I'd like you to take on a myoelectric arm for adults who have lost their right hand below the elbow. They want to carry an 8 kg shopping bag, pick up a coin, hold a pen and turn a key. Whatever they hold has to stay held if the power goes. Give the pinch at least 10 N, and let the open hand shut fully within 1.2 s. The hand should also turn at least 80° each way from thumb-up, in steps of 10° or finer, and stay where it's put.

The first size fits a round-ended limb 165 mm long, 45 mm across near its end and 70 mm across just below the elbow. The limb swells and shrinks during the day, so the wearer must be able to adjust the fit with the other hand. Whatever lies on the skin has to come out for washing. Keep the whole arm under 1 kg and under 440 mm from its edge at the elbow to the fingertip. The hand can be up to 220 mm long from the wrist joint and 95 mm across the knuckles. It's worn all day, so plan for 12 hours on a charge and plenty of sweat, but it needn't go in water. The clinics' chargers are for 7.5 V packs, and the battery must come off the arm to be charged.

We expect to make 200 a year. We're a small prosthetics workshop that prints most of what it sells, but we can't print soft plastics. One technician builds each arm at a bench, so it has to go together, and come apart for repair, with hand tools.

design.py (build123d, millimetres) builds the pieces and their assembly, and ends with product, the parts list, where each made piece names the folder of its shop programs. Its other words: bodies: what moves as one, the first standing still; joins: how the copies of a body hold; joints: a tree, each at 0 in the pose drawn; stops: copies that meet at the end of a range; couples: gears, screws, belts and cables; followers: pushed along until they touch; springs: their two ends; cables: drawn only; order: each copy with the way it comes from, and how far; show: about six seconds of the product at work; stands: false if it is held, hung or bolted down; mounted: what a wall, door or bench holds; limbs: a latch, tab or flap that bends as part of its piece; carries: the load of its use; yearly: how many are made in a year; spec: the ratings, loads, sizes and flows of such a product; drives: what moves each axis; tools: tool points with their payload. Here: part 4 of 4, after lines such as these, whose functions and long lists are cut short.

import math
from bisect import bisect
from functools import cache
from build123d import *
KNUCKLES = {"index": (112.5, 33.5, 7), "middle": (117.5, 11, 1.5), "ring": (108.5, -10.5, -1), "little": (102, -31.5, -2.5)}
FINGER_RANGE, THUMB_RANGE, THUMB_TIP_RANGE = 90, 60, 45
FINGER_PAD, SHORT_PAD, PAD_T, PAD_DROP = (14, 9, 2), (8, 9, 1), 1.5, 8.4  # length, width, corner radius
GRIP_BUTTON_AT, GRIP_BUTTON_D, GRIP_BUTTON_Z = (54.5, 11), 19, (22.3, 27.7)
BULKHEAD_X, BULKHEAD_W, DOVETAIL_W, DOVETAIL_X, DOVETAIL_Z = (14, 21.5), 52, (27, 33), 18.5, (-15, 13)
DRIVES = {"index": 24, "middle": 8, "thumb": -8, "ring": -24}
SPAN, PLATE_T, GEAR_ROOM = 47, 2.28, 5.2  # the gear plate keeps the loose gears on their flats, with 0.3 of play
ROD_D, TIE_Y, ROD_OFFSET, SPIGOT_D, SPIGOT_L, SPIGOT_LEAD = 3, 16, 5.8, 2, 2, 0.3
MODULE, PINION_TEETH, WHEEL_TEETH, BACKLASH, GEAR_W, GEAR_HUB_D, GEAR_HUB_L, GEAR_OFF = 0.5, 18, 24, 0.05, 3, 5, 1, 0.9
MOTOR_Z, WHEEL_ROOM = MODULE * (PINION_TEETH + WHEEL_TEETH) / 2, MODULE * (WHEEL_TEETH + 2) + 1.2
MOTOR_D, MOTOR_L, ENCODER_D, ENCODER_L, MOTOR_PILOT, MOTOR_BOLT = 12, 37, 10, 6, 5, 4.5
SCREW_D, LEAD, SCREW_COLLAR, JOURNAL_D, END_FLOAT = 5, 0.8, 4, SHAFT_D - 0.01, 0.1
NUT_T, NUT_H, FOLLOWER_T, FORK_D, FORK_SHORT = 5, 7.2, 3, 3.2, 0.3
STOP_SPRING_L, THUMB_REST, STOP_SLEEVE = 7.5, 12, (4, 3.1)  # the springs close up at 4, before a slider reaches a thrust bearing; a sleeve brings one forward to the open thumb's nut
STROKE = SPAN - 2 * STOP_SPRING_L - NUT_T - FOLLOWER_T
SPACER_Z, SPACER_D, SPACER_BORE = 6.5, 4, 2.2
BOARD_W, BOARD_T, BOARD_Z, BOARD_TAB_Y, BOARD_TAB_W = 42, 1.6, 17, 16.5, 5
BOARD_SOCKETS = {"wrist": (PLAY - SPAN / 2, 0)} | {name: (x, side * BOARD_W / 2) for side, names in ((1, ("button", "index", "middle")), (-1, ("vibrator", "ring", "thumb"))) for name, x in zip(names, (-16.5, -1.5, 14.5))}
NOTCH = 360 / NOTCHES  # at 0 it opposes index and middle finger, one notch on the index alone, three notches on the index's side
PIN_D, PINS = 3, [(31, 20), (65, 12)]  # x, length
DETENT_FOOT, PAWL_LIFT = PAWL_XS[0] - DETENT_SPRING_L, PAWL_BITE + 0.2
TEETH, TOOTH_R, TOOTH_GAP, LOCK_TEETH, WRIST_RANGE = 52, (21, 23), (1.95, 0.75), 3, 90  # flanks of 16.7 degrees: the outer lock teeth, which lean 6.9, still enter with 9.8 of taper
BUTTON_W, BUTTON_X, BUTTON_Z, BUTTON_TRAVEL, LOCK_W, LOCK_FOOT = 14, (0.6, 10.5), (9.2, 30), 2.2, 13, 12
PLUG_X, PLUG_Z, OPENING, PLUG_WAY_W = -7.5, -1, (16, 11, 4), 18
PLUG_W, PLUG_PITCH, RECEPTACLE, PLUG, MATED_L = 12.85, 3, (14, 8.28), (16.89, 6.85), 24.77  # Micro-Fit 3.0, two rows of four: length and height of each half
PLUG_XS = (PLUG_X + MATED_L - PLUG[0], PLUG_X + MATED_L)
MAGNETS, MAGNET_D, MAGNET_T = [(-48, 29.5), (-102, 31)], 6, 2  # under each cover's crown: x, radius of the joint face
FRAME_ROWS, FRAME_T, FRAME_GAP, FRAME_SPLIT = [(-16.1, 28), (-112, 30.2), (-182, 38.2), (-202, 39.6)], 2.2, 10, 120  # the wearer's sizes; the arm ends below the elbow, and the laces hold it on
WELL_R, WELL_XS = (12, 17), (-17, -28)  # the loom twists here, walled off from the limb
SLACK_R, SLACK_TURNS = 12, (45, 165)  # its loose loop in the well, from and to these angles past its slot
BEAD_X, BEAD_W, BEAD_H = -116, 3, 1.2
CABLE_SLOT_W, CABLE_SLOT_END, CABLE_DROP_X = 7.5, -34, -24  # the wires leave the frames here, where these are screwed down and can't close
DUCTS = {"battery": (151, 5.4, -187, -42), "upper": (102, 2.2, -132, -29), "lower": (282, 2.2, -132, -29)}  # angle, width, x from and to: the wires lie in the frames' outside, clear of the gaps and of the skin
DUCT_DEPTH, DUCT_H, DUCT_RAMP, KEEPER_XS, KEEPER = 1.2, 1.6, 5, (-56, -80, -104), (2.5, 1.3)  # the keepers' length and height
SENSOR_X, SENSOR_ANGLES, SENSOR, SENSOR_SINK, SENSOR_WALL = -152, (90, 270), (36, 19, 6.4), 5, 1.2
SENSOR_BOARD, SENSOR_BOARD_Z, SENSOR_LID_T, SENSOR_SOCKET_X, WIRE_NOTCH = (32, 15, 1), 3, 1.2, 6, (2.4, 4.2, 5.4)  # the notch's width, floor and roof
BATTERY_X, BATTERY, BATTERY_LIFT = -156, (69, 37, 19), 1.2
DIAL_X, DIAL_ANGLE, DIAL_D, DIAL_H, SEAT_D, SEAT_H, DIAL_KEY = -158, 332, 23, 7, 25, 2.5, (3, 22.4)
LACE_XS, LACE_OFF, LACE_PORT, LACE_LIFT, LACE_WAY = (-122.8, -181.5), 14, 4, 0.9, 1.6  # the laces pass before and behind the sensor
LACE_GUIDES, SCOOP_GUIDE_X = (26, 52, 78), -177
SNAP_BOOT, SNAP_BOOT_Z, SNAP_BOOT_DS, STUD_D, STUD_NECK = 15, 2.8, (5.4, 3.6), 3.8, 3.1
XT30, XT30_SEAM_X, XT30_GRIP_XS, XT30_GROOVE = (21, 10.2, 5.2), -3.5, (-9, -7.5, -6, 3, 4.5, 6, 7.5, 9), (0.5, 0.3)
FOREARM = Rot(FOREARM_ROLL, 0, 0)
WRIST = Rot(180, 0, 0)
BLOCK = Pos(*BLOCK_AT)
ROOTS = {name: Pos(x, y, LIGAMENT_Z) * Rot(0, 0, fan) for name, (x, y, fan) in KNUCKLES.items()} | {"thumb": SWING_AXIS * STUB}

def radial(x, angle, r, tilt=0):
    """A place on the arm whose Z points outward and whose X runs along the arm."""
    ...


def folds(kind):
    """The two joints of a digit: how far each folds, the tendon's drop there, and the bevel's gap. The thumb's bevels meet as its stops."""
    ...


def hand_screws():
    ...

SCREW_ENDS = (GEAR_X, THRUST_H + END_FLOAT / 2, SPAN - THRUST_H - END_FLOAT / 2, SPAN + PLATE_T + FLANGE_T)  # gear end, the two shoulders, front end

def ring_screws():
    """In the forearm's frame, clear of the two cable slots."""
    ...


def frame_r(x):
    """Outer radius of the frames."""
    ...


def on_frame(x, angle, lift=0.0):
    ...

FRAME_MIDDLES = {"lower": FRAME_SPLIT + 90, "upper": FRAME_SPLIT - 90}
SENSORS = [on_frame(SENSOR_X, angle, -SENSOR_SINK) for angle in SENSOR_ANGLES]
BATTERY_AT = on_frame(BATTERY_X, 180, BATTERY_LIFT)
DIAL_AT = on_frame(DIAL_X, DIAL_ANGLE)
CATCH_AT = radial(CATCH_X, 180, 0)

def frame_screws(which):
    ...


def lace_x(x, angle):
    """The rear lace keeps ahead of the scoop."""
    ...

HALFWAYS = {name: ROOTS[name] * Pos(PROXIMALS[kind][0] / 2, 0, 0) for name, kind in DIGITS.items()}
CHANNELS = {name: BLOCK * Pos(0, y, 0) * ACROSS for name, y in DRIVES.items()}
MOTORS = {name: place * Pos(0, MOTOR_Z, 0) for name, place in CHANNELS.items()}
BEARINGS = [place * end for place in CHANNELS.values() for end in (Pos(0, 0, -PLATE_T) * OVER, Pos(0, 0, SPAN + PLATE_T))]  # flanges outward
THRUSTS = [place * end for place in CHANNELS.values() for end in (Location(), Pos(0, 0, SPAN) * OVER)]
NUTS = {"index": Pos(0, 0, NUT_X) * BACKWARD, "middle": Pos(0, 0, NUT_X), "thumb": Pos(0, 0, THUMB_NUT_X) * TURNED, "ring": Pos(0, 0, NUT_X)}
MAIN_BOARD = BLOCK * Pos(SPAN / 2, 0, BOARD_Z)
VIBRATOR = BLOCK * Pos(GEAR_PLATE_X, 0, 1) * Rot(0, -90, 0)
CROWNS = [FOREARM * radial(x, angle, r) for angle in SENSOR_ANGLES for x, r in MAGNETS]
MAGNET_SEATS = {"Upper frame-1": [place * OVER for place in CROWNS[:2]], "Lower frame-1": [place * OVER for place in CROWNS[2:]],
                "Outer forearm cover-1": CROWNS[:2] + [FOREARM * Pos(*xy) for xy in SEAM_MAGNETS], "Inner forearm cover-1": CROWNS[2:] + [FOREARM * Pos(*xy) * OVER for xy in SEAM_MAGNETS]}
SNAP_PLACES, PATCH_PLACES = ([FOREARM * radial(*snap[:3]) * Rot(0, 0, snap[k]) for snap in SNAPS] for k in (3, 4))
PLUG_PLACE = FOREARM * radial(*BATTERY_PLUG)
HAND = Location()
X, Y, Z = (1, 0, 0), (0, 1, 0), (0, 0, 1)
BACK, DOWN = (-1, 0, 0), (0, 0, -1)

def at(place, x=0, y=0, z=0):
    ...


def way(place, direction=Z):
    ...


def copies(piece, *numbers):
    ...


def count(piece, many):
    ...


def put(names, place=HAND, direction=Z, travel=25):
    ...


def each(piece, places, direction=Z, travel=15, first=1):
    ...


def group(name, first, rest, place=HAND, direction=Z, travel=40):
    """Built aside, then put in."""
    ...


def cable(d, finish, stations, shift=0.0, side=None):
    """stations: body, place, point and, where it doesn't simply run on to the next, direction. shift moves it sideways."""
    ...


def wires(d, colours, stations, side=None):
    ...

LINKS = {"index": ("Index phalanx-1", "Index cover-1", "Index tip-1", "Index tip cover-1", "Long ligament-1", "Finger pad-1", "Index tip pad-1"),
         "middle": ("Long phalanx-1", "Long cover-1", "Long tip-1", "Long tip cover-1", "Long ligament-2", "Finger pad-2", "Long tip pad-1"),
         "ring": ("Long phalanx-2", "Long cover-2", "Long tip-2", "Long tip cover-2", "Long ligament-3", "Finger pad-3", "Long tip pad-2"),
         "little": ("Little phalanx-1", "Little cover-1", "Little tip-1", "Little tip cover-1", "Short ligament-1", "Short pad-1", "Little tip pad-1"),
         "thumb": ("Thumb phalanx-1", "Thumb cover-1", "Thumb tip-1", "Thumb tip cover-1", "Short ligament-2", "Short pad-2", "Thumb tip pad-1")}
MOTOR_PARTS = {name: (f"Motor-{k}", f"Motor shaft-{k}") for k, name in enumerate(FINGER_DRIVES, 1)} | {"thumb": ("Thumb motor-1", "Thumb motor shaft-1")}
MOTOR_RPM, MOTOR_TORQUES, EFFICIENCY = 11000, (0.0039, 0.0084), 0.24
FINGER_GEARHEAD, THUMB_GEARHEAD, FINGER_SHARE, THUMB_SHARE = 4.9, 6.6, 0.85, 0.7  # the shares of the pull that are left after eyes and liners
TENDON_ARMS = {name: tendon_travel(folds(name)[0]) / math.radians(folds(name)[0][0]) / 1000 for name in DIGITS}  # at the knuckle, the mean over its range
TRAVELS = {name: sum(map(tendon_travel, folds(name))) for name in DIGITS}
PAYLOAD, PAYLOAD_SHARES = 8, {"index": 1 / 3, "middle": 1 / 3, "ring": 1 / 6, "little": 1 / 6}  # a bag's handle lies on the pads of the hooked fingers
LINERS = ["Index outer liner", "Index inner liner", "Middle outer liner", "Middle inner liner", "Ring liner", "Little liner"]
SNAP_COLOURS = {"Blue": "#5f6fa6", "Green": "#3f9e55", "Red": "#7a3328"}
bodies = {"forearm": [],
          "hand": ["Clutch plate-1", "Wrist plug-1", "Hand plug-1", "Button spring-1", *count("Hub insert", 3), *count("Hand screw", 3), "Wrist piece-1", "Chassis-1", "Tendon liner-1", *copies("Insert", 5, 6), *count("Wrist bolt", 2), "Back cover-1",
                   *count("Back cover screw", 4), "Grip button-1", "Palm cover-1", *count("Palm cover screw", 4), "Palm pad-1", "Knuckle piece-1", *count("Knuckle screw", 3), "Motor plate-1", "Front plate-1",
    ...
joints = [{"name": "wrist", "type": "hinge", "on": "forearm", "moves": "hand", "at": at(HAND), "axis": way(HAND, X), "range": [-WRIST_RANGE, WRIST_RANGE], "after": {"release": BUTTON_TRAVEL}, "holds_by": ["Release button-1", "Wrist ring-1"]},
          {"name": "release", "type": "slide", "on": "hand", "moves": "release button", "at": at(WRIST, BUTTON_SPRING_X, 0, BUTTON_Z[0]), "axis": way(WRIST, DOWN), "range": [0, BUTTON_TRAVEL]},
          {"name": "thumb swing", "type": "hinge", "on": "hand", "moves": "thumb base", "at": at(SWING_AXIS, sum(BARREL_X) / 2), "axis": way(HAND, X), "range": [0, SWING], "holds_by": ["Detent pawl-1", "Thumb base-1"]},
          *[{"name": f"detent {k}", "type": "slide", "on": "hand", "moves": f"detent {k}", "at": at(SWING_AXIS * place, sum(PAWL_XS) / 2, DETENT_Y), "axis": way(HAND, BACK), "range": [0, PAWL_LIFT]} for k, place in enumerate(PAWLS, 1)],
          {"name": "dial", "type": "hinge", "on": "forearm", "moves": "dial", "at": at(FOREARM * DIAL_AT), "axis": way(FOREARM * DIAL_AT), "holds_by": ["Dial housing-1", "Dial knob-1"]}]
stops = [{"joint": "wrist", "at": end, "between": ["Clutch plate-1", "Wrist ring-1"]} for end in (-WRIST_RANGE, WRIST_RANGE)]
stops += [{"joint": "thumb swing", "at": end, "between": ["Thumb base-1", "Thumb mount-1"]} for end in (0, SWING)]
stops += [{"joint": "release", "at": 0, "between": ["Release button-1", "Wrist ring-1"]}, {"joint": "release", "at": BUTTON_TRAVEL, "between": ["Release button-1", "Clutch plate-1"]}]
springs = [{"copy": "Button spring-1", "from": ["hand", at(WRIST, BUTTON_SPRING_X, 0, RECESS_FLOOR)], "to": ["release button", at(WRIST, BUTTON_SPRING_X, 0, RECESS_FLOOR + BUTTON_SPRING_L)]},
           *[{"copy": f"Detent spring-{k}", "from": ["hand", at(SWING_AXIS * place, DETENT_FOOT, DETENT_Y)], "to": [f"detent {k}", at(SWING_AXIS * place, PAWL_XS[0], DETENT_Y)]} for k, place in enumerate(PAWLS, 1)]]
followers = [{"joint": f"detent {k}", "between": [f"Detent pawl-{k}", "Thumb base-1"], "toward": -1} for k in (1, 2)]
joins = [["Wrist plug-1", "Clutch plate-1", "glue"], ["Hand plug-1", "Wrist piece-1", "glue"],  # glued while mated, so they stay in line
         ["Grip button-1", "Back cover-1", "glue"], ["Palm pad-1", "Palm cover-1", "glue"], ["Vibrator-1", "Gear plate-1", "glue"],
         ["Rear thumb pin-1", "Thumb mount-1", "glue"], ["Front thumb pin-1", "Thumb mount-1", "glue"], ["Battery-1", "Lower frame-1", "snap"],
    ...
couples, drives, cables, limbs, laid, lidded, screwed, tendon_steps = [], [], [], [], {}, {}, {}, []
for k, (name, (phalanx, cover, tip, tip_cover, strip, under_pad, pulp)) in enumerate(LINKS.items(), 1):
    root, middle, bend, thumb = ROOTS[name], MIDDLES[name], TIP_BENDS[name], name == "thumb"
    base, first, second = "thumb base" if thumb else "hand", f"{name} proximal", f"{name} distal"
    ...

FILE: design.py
for k, (name, place) in enumerate(CHANNELS.items(), 1):
    thumb, (case, shaft), turn = name == "thumb", MOTOR_PARTS[name], folds(name)[0][0]
    pull, lost, gearhead, share = (way(HAND, X), THUMB_REST, THUMB_GEARHEAD, THUMB_SHARE) if thumb else (way(HAND, BACK), 0, FINGER_GEARHEAD, FINGER_SHARE)
    ratio = gearhead * WHEEL_TEETH / PINION_TEETH
    rated, peak = (round(2 * math.pi * torque * ratio * EFFICIENCY / (LEAD / 1000) * share * TENDON_ARMS[name], 2) for torque in MOTOR_TORQUES)
    bodies |= {f"{name} motor": [shaft, f"Pinion-{k}"], f"{name} screw": [f"Lead screw-{k}", f"Wheel-{k}", *copies("Bearing inner ring", 2 * k - 1, 2 * k), *copies("Thrust runner", 2 * k - 1, 2 * k)],
               f"{name} nut": [f"Drive nut-{k}", f"Follower-{k}"]}  # the follower is free on the rods, and only the tendon keeps it against the nut
    joints += [{"name": f"{name} {part}", "type": "hinge", "on": "hand", "moves": f"{name} {part}", "at": at(where), "axis": way(HAND, X)} for part, where in (("motor", MOTORS[name]), ("screw", place))]
    joints.append({"name": f"{name} nut", "type": "slide", "on": "hand", "moves": f"{name} nut", "at": at(place * NUTS[name]), "axis": pull, "range": [0, STROKE - lost]})
    couples += [{"follows": f"{name} nut", "drive": name, "ratio": TRAVELS[name] / turn, "cable": True},
                {"follows": f"{name} screw", "drive": f"{name} nut", "ratio": 360 / LEAD * (-1 if thumb else 1), "between": [f"Lead screw-{k}", f"Drive nut-{k}"]},
                {"follows": f"{name} motor", "drive": f"{name} screw", "ratio": -WHEEL_TEETH / PINION_TEETH, "between": [f"Pinion-{k}", f"Wheel-{k}"]}]
    drives.append({"joint": name, "by": [case, shaft], "rated": rated, "peak": peak, "speed": round(MOTOR_RPM / ratio / 60 * LEAD * turn / TRAVELS[name]), "brake": False})
    joins += [[f"Bearing outer ring-{2 * k - 1}", "Motor plate-1", "press"], [f"Bearing outer ring-{2 * k}", "Front plate-1", "press"]]
couples.append({"follows": "little", "drive": "ring nut", "ratio": FINGER_RANGE / TRAVELS["little"], "cable": True})

# Machine screws go in with medium threadlocker, and the lead screws and the thumb's pawls with PTFE grease. Each bearing is pressed by its flange into a bare plate; the journals slide in afterwards.
rear_bearings, front_bearings = ([put([f"Bearing outer ring-{n}", f"Bearing inner ring-{n}"], BEARINGS[n - 1], Z, 5) for n in range(first, len(BEARINGS) + 1, 2)] for first in (1, 2))
block_steps = [*rear_bearings, put(count("Guide rod", 4), HAND, X, 10), put(count("Tie rod", 2), HAND, X, 10), put(copies("Tie screw", 1, 2), HAND, BACK, 10), put("Stop sleeve-1", HAND, X, 52),
               *[put(copies("Stop spring", *three), HAND, X, 52) for three in ((1, 2, 5), (3, 4, 6))]]
for k, name in enumerate(DRIVES, 1):
    thrusts = [put([f"Thrust seat-{n}", f"Thrust runner-{n}"], THRUSTS[n - 1], DOWN, 12) for n in (2 * k - 1, 2 * k)]
    block_steps += group(f"{name} spindle", f"Lead screw-{k}", [put(f"Drive nut-{k}", HAND, X, 42), put(f"Follower-{k}", HAND, X if name == "thumb" else BACK, 45), *thrusts], HAND, X, 60)
for k, name in enumerate(DRIVES, 1):
    block_steps += [put(list(MOTOR_PARTS[name]), HAND, X, 12), put(copies("Motor screw", 2 * k - 1, 2 * k), HAND, BACK, 10)]
block_steps += [*[put(copies("Stop spring", *three), HAND, X, 15) for three in ((7, 8, 11), (9, 10, 12))], *group("front plate", "Front plate-1", front_bearings, HAND, X, 10), put(copies("Tie screw", 3, 4), HAND, X, 10),
                put(count("Wheel", 4), HAND, BACK, 10), put(count("Pinion", 4), HAND, BACK, 10), put(count("Gear spacer", 2), HAND, BACK, 10), put("Gear plate-1", HAND, BACK, 10),
                put(count("Gear plate screw", 2), HAND, BACK, 15), put("Vibrator-1", HAND, BACK, 5)]
# The springs are hooked into a digit's covers on the bench; the covers then go on together, over the ligament and the lower links.
base_steps = [*laid["thumb"], *group("thumb covers", "Thumb ligament cover-1", lidded["thumb"], ROOTS["thumb"], Z, 20), put(count("Thumb screw", 2), ROOTS["thumb"], Z, 15), *screwed["thumb"]]
base_group, base_in = group("thumb base", "Thumb base-1", base_steps, HAND, DOWN, 25)
thumb_steps = [put(count("Detent spring", 2), HAND, X, 15), put(count("Detent pawl", 2), HAND, X, 8), base_group, base_in | {"aside": {pawl: [-PAWL_LIFT * v for v in way(HAND, X)] for pawl in count("Detent pawl", 2)}},
               put("Rear thumb pin-1", HAND, BACK, 30), put("Front thumb pin-1", HAND, X, 20)]
# The tendons are looped through the followers on the bench and fed through the liners as the block goes in. Last of all they are drawn through the digits, and belayed with the nuts at rest.
hand_steps = [put(copies("Insert", 5, 6), travel=8), put("Wrist piece-1", travel=35), put(count("Wrist bolt", 2), travel=10), put("Hand plug-1", HAND, BACK, 20),
              *[{"put": [f"{liner}-1"], "in_place": "threaded"} for liner in ("Tendon liner", *LINERS)],
              *group("thumb unit", "Thumb mount-1", thumb_steps, HAND, DOWN, 25), put(count("Mount screw", 2)), *group("actuator block", "Motor plate-1", block_steps), put("Main board-1"),
              *[step for name in KNUCKLES for step in laid[name]], *group("finger covers", "Knuckle piece-1", [step for name in KNUCKLES for step in lidded[name]], travel=25), put(count("Knuckle screw", 3)),
              *[step for name in KNUCKLES for step in screwed[name]], *tendon_steps, put("Palm cover-1", HAND, DOWN), put(count("Palm cover screw", 4), HAND, DOWN), put("Palm pad-1", HAND, DOWN, 5)]
wrist_steps = [*each("Hub insert", [WRIST * place for place in hand_screws()], travel=8), put("Wrist plug-1", HAND, X, 22), put("Wrist ring-1", HAND, X)]
order = [{"put": ["Distal socket-1"]}, put("Wrist washer-1", HAND, X, 5), *group("wrist", "Clutch plate-1", wrist_steps, HAND, X, 20),
         *each("Ring screw", [FOREARM * place for place in ring_screws()]), put("Proximal socket-1", HAND, BACK, 80)]
for k, which in ((2, "lower"), (1, "upper")):
    sensor, first = FOREARM * SENSORS[k - 1], len(MAGNETS) * (k - 1)
    fittings = [put(copies("Insert", 2 * k - 1, 2 * k), sensor, Z, 8), *each("Magnet", CROWNS[first:first + len(MAGNETS)], Z, 5, first + 1)]
    order += group(f"{which} frame", f"{which.title()} frame-1", fittings, FOREARM * radial(0, FRAME_MIDDLES[which], 0), Z, 50)
    order += each("Frame screw", [FOREARM * place for place in frame_screws(which)], first=9 - 4 * k)
    three = range(3 * k - 2, 3 * k + 1)
    order += group(f"sensor {k}", f"Sensor enclosure-{k}", [put(copies("Electrode seal", *three), sensor, DOWN, 3), put(copies("Electrode", *three), sensor, DOWN, 8), put(f"Sensor board-{k}", sensor, Z, 8),
                                                           put(copies("Electrode screw", *three), sensor, Z, 10), put(f"Sensor cover-{k}", sensor, Z, 5), put(f"Sensor strap-{k}", sensor, Z, 5)], sensor, Z, 15)
    order.append(put(copies("Strap bolt", 2 * k - 1, 2 * k), sensor, Z, 10))
order += [put("Button spring-1", WRIST), put("Release button-1", HAND, X, 15),
          *group("hand", "Chassis-1", hand_steps, HAND, X, 20), *each("Hand screw", [WRIST * place for place in hand_screws()], travel=25),
          *group("back", "Back cover-1", [put("Grip button-1", travel=10)]), put(count("Back cover screw", 4), HAND, DOWN, 40)]
for k, name in enumerate(("Outer", "Inner")):
    places = MAGNET_SEATS[f"{name} forearm cover-1"]
    order += group(f"{name.lower()} cover", f"{name} forearm cover-1", each("Magnet", places, DOWN, 5, len(CROWNS) + k * len(places) + 1), places[0], Z, 60)
order += [put("Cover catch-1", FOREARM * CATCH_AT), put("Catch screw-1", FOREARM * CATCH_AT), put(["Dial housing-1", "Dial knob-1"], FOREARM * DIAL_AT),
          put("Battery-1", FOREARM * BATTERY_AT, BACK, 80), *each("Skin electrode", PATCH_PLACES), *[put(f"{colour} snap lead-1", place, Z, 4) for colour, place in zip(SNAP_COLOURS, SNAP_PLACES)], put("Battery plug-1", HAND, BACK)]

# Rails: 7.5 V from the protected battery, 6.2 A (7.3 A in the pulses) for the moment that all four motors grip, through the XT30 pair, two wires and two poles of the wrist plug each way, and J1 of the main board;
#        3.3 V, 250 mA, from U4 on the main board, for controller, encoders, lamp, beeper and vibrator, and back through the wrist for the sensor boards.
# Wrist plug, in J1's order: 3.3 V (both sensors' wires in one terminal), two muscle signals, sensor ground (both wires likewise), battery minus twice, battery plus twice.
# Index, middle, thumb and ring motors: a bridge each of Q4 to Q19, on the gate drivers U6 to U9, by wires to J2 to J5; U1 reads the shunts R3 to R6 and holds each to 1.5 A. Ribbons in the same plugs bring their encoders to U1.
# Sensors: analogue inputs of U1, by the loom and J1; the snap leads are their skin reference. Grip button: U5 and U1, and its lamp: Q2, both by J6. Vibrator: Q1, by J7.
# Stop: the pressed button holds the gate drivers' enable line low through a diode, whatever U1 does; held on, it makes U5 switch the arm off. The screws lock themselves, so there are no brakes.
# Charge: U1 reads the battery through a divider. At 6.8 V lamp, beeper and vibrator warn; at 6.4 V, well above the pack's cut-out, the hand will only open.
POWER_D, LOOM_D, SIGNAL_D, WRIST_WIRE_D, SNAP_WIRE_D, MOTOR_WIRE_D, FINE_D, LACE_D = 1.6, 1.2, 0.6, 1.1, 1, 0.8, 0.55, 0.8
FRONT, LEFT, RIGHT = X, Y, (0, -1, 0)


def arm(x, angle, r, *direction):
    """A station on the forearm; in its direction, Y points to smaller angles and Z outward."""
    return "forearm", FOREARM * radial(x, angle, r), (0, 0, 0), *direction


def over(x, angle, lift, *direction):
    return "forearm", FOREARM * on_frame(x, angle, lift), (0, 0, 0), *direction


def loom(duct, gap, beside, d, pole):
    """Along a duct, over the frame's edge, down the socket's slot, round the well with slack for the wrist's turn, and into its pole of the wrist plug."""
    angle, _, x0, x1 = DUCTS[duct]
    lane, slot, side, low = FOREARM * Rot(angle - 90, 0, 0), FOREARM * Rot(gap - 90, 0, 0), 1 if angle > gap else -1, d / 2 + 0.1
    run = [(x0 + DUCT_RAMP + 2, 0), (BEAD_X - 8, 0), (BEAD_X, BEAD_H + 0.4), (BEAD_X + 8, 0), (x1 - DUCT_RAMP - 3, 0), (x1, DUCT_DEPTH + 0.1)]
    drop, layer = CABLE_DROP_X - side * beside, (1 - side) / 2
    return [*[("forearm", lane, (x, beside, frame_r(x) - DUCT_DEPTH + low + lift), (1, 0, frame_r(x + 0.5) - frame_r(x - 0.5))) for x, lift in run],
            over(drop, gap + 4.5 * side + 0.3 * (angle - gap), low + 0.4, (0, side, 0)), ("forearm", slot, (drop, layer, WELL_R[1] + 5), DOWN),
            *[arm(drop, gap + turn, SLACK_R - layer, runs) for turn, runs in zip(SLACK_TURNS, (RIGHT, (0.4, -1, -1)))],
            *[("hand", WRIST, (PLUG_X - back, (pole % 4 - 1.5) * PLUG_PITCH, PLUG_Z + (pole // 4 - 0.5) * PLUG_PITCH), FRONT) for back in (4, 0)]]


def socket_mouth(name, out=0.0):
    x, y = BOARD_SOCKETS[name]
    side = (y > 0) - (y < 0)
    return "hand", MAIN_BOARD, (x - out * (1 - abs(side)), y + out * side, BOARD_T + 1.2), (1 - abs(side), -side, 0)


plug_end, battery_end = XT30[0] / 2, -BATTERY[0] / 2
for side, colour in ((1, "black"), (-1, "red")):
    cables.append(cable(POWER_D, f"{colour} plastic", [("forearm", FOREARM * BATTERY_AT, (battery_end, 2 * side - 12, BATTERY[2] / 2 + 4), BACK), arm(-214, 196 - 2 * side, 55, (-1, 0.1, 0)),
                                                      arm(-234 + 1.5 * side, 178, 51, (0, 1, 0.1)), ("forearm", PLUG_PLACE, (-plug_end, -2.5 * side, XT30[2] / 2), FRONT)]))
for k, (colour, pole) in enumerate((("black", 0), ("black", 1), ("red", 2), ("red", 3))):
    cables.append(cable(LOOM_D, f"{colour} plastic", [("forearm", PLUG_PLACE, (plug_end, (k // 2 - 0.5) * 5 + (k % 2 - 0.5) * LOOM_D, XT30[2] / 2), FRONT),
                                                      *loom("battery", FRAME_SPLIT, (k - 1.5) * LOOM_D, LOOM_D, pole)]))
notch_z = sum(WIRE_NOTCH[1:]) / 2
slack_loop = [*[("forearm", FOREARM * SENSORS[0], (SENSOR_SOCKET_X - 0.85, y, notch_z), LEFT) for y in (SENSOR_BOARD[1] / 2, SENSOR[1] / 2 + 0.5)], over(SENSOR_X, 66, 1, BACK), over(-172, 66, 1.8, BACK),
              arm(-184, 66.5, 41, BACK), arm(-198, 67.5, 41.5, BACK), arm(-202, 72, 41.5, RIGHT), arm(-198, 76.5, 41.5, FRONT), arm(-188, 77.5, 42, FRONT), arm(-183.5, 91, 42.8, (0.2, -1, 0)), over(-177, 103, 3, (1, -0.8, -0.2)), over(-164, 109, 1.8, FRONT)]
for which, (duct, gap, signal) in enumerate(zip(("upper", "lower"), (FRAME_SPLIT, FRAME_SPLIT + 180), (4, 7))):
    for k, (colour, pole) in enumerate((("red", 5), ("black", 6), ("white", signal))):
        aside, sensor = (k - 1) * SIGNAL_D, FOREARM * SENSORS[which]
        direct = [("forearm", sensor, (SENSOR_SOCKET_X + aside, -y, notch_z), RIGHT) for y in (SENSOR_BOARD[1] / 2, SENSOR[1] / 2 - 0.3)]
        beside_case = [("forearm", sensor, (x, aside - y, z), runs) for x, y, z, runs in ((SENSOR_SOCKET_X + 3.5, 12.2, 4.6, FRONT), (SENSOR[0] / 2 - 0.5, 9.6, 4.7, (1, 0.8, 0)), (SENSOR[0] / 2 + 4, 6.9, 4.9, (1, 0.1, -0.1)))]
        cables.append(cable(SIGNAL_D, f"{colour} plastic", [*(direct if which or k else slack_loop), *beside_case, *loom(duct, gap, aside, SIGNAL_D, pole)]))
snap_ways = [[arm(-189.5, 90.3, 41, (1, 0.3, 0)), arm(-186.3, 85.5, 41.4, (0, 1, 0)), arm(-191, 81, 41.4, BACK), arm(-202, 80, 41.5, BACK), arm(-207, 72, 41.5, LEFT), arm(-201, 64, 41.5, FRONT), arm(-184, 63, 40.9, FRONT)],
             [arm(-197.5, 215, 43, (0.3, -1, -0.6)), arm(-184, 236, 41.2, (1, -0.6, 0))], [arm(-205, 211, 42.5, (1, -0.9, 0)), arm(-185, 241, 41.2, (1, -0.3, 0))]]
for k, (place, colour, stations) in enumerate(zip(SNAP_PLACES, SNAP_COLOURS.values(), snap_ways)):
    which, beside = min(k, 1), (0, 0.6, -0.6)[k]
    lane = SENSOR_ANGLES[which] - 28 - 2 * beside
    cables.append(cable(SNAP_WIRE_D, f"{colour} plastic", [*[("forearm", place, (x, 0, SNAP_BOOT_Z), FRONT) for x in (1.9, SNAP_BOOT)], *stations, over(-172, lane, 1.8, FRONT), over(SENSOR_X, lane, 1, FRONT),
                                                           *[("forearm", FOREARM * SENSORS[which], (SENSOR_SOCKET_X + beside, y, notch_z), RIGHT) for y in (SENSOR[1] / 2 + 1, SENSOR_BOARD[1] / 2)]]))
for x, end in zip(LACE_XS, (1, -1)):  # the laces run from the dial across each gap, and are knotted behind the lower frame's guides
    port = lambda side: [("forearm", FOREARM * DIAL_AT, (end * reach, side * LACE_PORT, LACE_LIFT), (end, 0, 0)) for reach in (math.sqrt((SEAT_D / 2 - 2.5) ** 2 - LACE_PORT ** 2), SEAT_D / 2 - 0.5)]
    cross = lambda gap, side: [over(x, gap + side * turn, LACE_LIFT + 0.4 * (not turn), (0, -side, 0)) for turn in (-LACE_OFF, 0, LACE_OFF + 2)]
    round_arm = [over(lace_x(x, 0) - 2.5 * end, 0, LACE_LIFT, (0.25 * end, -1, 0))]
    for a, b in zip(LACE_GUIDES, (*LACE_GUIDES[1:], FRAME_SPLIT - LACE_OFF)):
        round_arm += [over(lace_x(x, a), a, LACE_LIFT, RIGHT), over((lace_x(x, a) + x) / 2, (a + b) / 2, LACE_LIFT, ((x - lace_x(x, a)) / 12, -1, 0))]
    cables += [cable(LACE_D, "black plastic", [*port(1), *cross(FRAME_SPLIT + 180, -1)]), cable(LACE_D, "black plastic", [*port(-1), *round_arm, *cross(FRAME_SPLIT, 1)])]

cables += wires(WRIST_WIRE_D, ("orange", "white", "white", "black", "black", "black", "red", "red"), [("hand", HAND, (PLUG_XS[1], 0, -PLUG_Z), X), ("hand", HAND, (BULKHEAD_X[1] + 1.8, 0.3, 6.2), Z),
                                          ("hand", HAND, (BULKHEAD_X[1] + 1.8, 0.6, 13.6), Z), socket_mouth("wrist", 10), socket_mouth("wrist")], RIGHT)
encoder_x = MOTOR_L + ENCODER_L / 2
for name, y in DRIVES.items():
    side, (socket_x, _) = (y > 0) - (y < 0), BOARD_SOCKETS[name]
    out, edge = (0, side, 0), BOARD_W / 2
    if abs(y) > edge:
        stations = [("hand", BLOCK, (encoder_x, y + side * (ENCODER_D / 2 + 0.2), MOTOR_Z), (-0.1, side * 0.3, 1)), ("hand", BLOCK, (encoder_x - 1, y + side * (MOTOR_D / 2 - 0.3), MOTOR_Z + 4), (-0.6, 0, 1)),
                    ("hand", BLOCK, (SPAN / 2 + socket_x + 4.5, side * (edge + 7), BOARD_Z + 2.4), BACK), socket_mouth(name, 2)]
    else:
        stations = [("hand", BLOCK, (encoder_x, y, MOTOR_Z + ENCODER_D / 2), (0, side, 0.4)), ("hand", BLOCK, (encoder_x, side * (edge - 6), BOARD_Z - 0.8), out),
                    ("hand", BLOCK, (encoder_x - 0.4, side * (edge + 2), BOARD_Z - 1), out), ("hand", BLOCK, (encoder_x - 0.7, side * (edge + 4), BOARD_Z + 0.9), Z), socket_mouth(name, 2)]
    cables += wires(MOTOR_WIRE_D, ("red", "black", "grey"), [*stations, socket_mouth(name)], X if abs(y) < edge else None)
button_x, button_y = GRIP_BUTTON_AT
cables += wires(FINE_D, ("white", "black", "red", "blue"), [("hand", HAND, (button_x, button_y + 3, GRIP_BUTTON_Z[0]), (0, 0.05, -1)), ("hand", HAND, (button_x, button_y + 6, 19.6), Y), ("hand", HAND, (button_x, button_y + 13, 19.2), Y),
                                               ("hand", HAND, (button_x - 4, button_y + 17, 19), BACK), socket_mouth("button", 2), socket_mouth("button")])
cables += wires(FINE_D, ("red", "blue"), [("hand", HAND, tuple((VIBRATOR * Pos(0, -5, 1.3)).position), RIGHT), ("hand", HAND, (26.3, -21, 1), RIGHT), ("hand", HAND, (26.3, -27.5, 8), (0, -0.05, 1)), ("hand", HAND, (26.3, -27.5, 12.5), (0.05, -0.05, 1)),
                                              ("hand", HAND, (31, -27.5, 16.2), X), ("hand", HAND, (41, -27.5, 17), X), socket_mouth("vibrator", 2), socket_mouth("vibrator")])

WHITE, NYLON = "gloss white paint", "#d8d4c8 plastic"


def made(name, material="PA12", finish=WHITE, **more):
    return {name: {"folder": name.lower().replace(" ", "_"), "material": material, "finish": finish, **more}}


def thread(male, d, pitch, z0, z1, x=0, y=0):
    return {"male": male, "d": d, "pitch": pitch, "from": [x, y, z0], "to": [x, y, z1]}


MOTOR = "DC motor 12 mm, brushed, 7.5 V 5 W, with gearhead {}:1 and encoder"
THRUST = "thrust ball bearing F3-7M 3 x 7 x 3.5"
BEARING = "flanged ball bearing MF63ZZ 3 x 6 x 2.5"
DIAL = "lace tension dial 23 mm with ratchet"
SNAP = "electrode snap lead, 3.8 mm stud"
pieces = {}
for name in ("Outer forearm cover", "Inner forearm cover", "Chassis", "Back cover", "Palm cover", "Thumb mount", "Thumb base", "Thumb ligament cover", "Index phalanx", "Index cover", "Long phalanx", "Long cover", "Little phalanx", "Little cover", "Thumb phalanx",
             "Thumb cover", "Index tip", "Index tip cover", "Long tip", "Long tip cover", "Little tip", "Little tip cover", "Thumb tip", "Thumb tip cover"):
    pieces |= made(name)
for name in ("Distal socket", "Clutch plate", "Release button", "Wrist piece", "Knuckle piece", "Detent pawl"):
    pieces |= made(name, finish=NYLON)
for name in ("Lower frame", "Upper frame", "Sensor enclosure", "Sensor cover"):
    pieces |= made(name, finish="dark grey plastic")
for name in ("Finger pad", "Short pad", "Palm pad", "Index tip pad", "Long tip pad", "Little tip pad", "Thumb tip pad"):
    pieces |= made(name, "rubber NBR", "#dcd8d0 rubber")
for name in ("Stop spring", "Button spring", "Detent spring"):
    pieces |= made(name, "spring steel", "steel")
for name in ("Long ligament", "Short ligament"):
    pieces |= made(name, "TPU", "white plastic", flexible=True)
for name in ("Return spring", "Little return spring", "Thumb return spring"):
    pieces |= made(name, "stainless steel 304", "stainless steel")
pieces |= made("Proximal socket", "TPU", "white plastic") | made("Wrist washer", "felt", "grey felt") | made("Stop sleeve", "brass C260", "brass")
pieces |= made("Wrist ring", finish="#b4a888 plastic") | made("Cover catch", finish="black plastic") | made("Sensor strap", "rubber NBR", "black rubber")
pieces |= made("Motor plate", "aluminium 6061-T6", "aluminium", threads=[thread(False, 2, 0.4, 0, PLATE_T, side * TIE_Y, SPACER_Z) for side in (1, -1)])
pieces |= made("Front plate", "aluminium 6061-T6", "aluminium") | made("Gear plate", "aluminium 6061-T6", "aluminium") | made("Gear spacer", "brass C360", "brass")
pieces |= made("Lead screw", "stainless steel 303", "stainless steel", threads=[thread(True, SCREW_D, LEAD, SCREW_ENDS[1] + 2, SCREW_ENDS[2])])
pieces |= made("Drive nut", "brass C360", "brass", threads=[thread(False, SCREW_D, LEAD, 0, NUT_T)]) | made("Follower", "acetal (POM)", "black plastic")
pieces |= made("Tie rod", "stainless steel 303", "stainless steel") | made("Guide rod", "stainless steel 303", "stainless steel") | made("Pinion", "stainless steel 303", "stainless steel") | made("Wheel", "brass C360", "brass")
pieces |= made("Electrode", "stainless steel 316", "stainless steel") | made("Main board", "FR4", "green plastic") | made("Sensor board", "FR4", "green plastic")
pieces |= {name: {"bought": size} for size, names in {
    "TAPPING 2.2x6.5": ["Frame screw", "Palm cover screw", "Thumb screw", "Short phalanx screw"], "TAPPING 2.9x9.5": ["Ring screw"], "ISO7380 M4x10": ["Hand screw"], "INSERT M4x6": ["Hub insert"],
    "TAPPING 2.2x9.5": ["Back cover screw", "Knuckle screw", "Mount screw", "Phalanx screw"], "ISO7045 M2x3": ["Electrode screw"], "ISO7045 M2x5": ["Strap bolt"], "ISO7045 M2x6": ["Wrist bolt"],
    "ISO7045 M2x10": ["Gear plate screw"], "ISO7045 M1.6x4": ["Motor screw"], "ISO7045 M1.6x6": ["Tie screw"], "INSERT M2x3": ["Insert"], "MAGNET 6x2": ["Magnet"],
    "ORING 4x1": ["Electrode seal"], f"ISO2338 3x{PINS[0][1]}": ["Rear thumb pin"], f"ISO2338 3x{PINS[1][1]}": ["Front thumb pin"]}.items() for name in names}

pieces |= {"Tip screw": {"bought": "TAPPING 2.2x6.5", "finish": "blackened steel"}, "Catch screw": {"bought": "TAPPING 2.2x9.5", "finish": "blackened steel"},
           "Tendon screw": {"bought": "washer-head screw for plastics 2.2 x 6.5, head 6", "finish": "stainless steel", "material": "stainless steel 304", "grams": 0.35, "threads": [thread(True, 2.2, -0.8, 0, -6.5)]},
           **{liner: {"bought": "PTFE tube 1 x 2", "finish": "white plastic", "material": "PTFE", "grams": 0.1, "flexible": True} for liner in LINERS},
           "Thrust seat": {"bought": THRUST, "finish": "steel", "material": "bearing steel 100Cr6", "grams": 0.25},
           "Thrust runner": {"bought": THRUST, "finish": "steel", "material": "bearing steel 100Cr6", "grams": 0.4},
           "Tendon liner": {"bought": "PTFE tube 1.5 x 2.5", "finish": "white plastic", "material": "PTFE", "grams": 0.3, "flexible": True},
           "Bearing outer ring": {"bought": BEARING, "finish": "steel", "material": "bearing steel 100Cr6", "grams": 0.25},
           "Bearing inner ring": {"bought": BEARING, "finish": "steel", "material": "bearing steel 100Cr6", "grams": 0.1},
           "Dial housing": {"bought": DIAL, "finish": "black plastic", "material": "PA6", "grams": 3}, "Dial knob": {"bought": DIAL, "finish": "black plastic", "material": "PA6", "grams": 3},
           "Battery": {"bought": "lithium-ion battery pack 7.5 V 2600 mAh, two 18650, with protection circuit, fuse, thermistor and pull tab", "finish": "blue plastic", "grams": 100},
           "Battery plug": {"bought": "XT30 plug and socket, 15 A", "finish": "#d9c437 plastic", "material": "PA6", "grams": 2},
           "Wrist plug": {"bought": "Micro-Fit 3.0 receptacle, 8 ways, 5 A", "finish": "black plastic", "material": "PA6", "grams": 1.5},
           "Hand plug": {"bought": "Micro-Fit 3.0 plug, 8 ways, 5 A", "finish": "black plastic", "material": "PA6", "grams": 1.5},
           "Grip button": {"bought": "low-profile push button 19 mm with lamp, 3.3 V", "finish": "gloss white plastic", "material": "PC", "grams": 2},
           "Vibrator": {"bought": "coin vibrator 10 x 2.7, 3 V 0.2 W", "finish": "steel", "grams": 1},
           "Skin electrode": {"bought": "stick-on skin electrode 18 mm", "finish": "white plastic", "material": "PET", "grams": 0.4}}
for name, gearhead in (("Motor", FINGER_GEARHEAD), ("Thumb motor", THUMB_GEARHEAD)):
    pieces |= {name: {"bought": MOTOR.format(gearhead), "finish": "steel", "grams": 23, "threads": [thread(False, 1.6, 0.35, 0, 3, side * MOTOR_BOLT) for side in (1, -1)]},
               f"{name} shaft": {"bought": MOTOR.format(gearhead), "finish": "steel", "material": "stainless steel 420", "grams": 1}}
pieces |= {f"{name} snap lead": {"bought": SNAP, "finish": f"{colour} plastic", "material": "PVC", "grams": 1.5} for name, colour in SNAP_COLOURS.items()}

OPEN = {name: 0 for name in DRIVES}
product = {
    "name": "Myoelectric bionic arm", "yearly": 200, "pieces": pieces, "bodies": bodies, "joins": joins, "joints": joints, "stops": stops, "couples": couples, "followers": followers, "limbs": limbs,
    "springs": springs, "drives": drives, "cables": cables, "order": order,
    "stands": False, "mounted": ["Distal socket-1"],  # the wearer's limb holds it through the proximal socket
    "tools": [{"on": LINKS[name][0], "at": at(HALFWAYS[name], 0, 0, -PAD_DROP - PAD_T), "payload_kg": round(PAYLOAD * share, 2)} for name, share in PAYLOAD_SHARES.items()],
    "carries": [{"on": [LINKS[name][0] for name in PAYLOAD_SHARES], "newtons": 10 * PAYLOAD}],
    "show": [{"move": {"index": 52.1, "middle": 50.7, "thumb": 40}, "seconds": 0.6}, {"move": OPEN, "seconds": 0.6}, {"move": {"thumb swing": NOTCH}, "seconds": 0.3},  # tripod grip
             {"move": {"index": 48.8, "thumb": 40}, "seconds": 0.6}, {"move": OPEN, "seconds": 0.6}, {"move": {"thumb swing": 3 * NOTCH}, "seconds": 0.4},  # pinch
             {"move": {"index": 75, "middle": 75, "ring": 75, "thumb": 40}, "seconds": 0.8}, {"move": {"release": BUTTON_TRAVEL}, "seconds": 0.2}, {"move": {"wrist": WRIST_RANGE}, "seconds": 0.8},  # key grip
             {"move": OPEN, "seconds": 0.8}, {"move": {"wrist": -60, "thumb swing": 0}, "seconds": 1}, {"move": {"wrist": 0}, "seconds": 0.5}, {"move": {"release": 0}, "seconds": 0.2}],
    "spec": {"grams": 800, "volts": 7.5, "run_hours": 12},
}
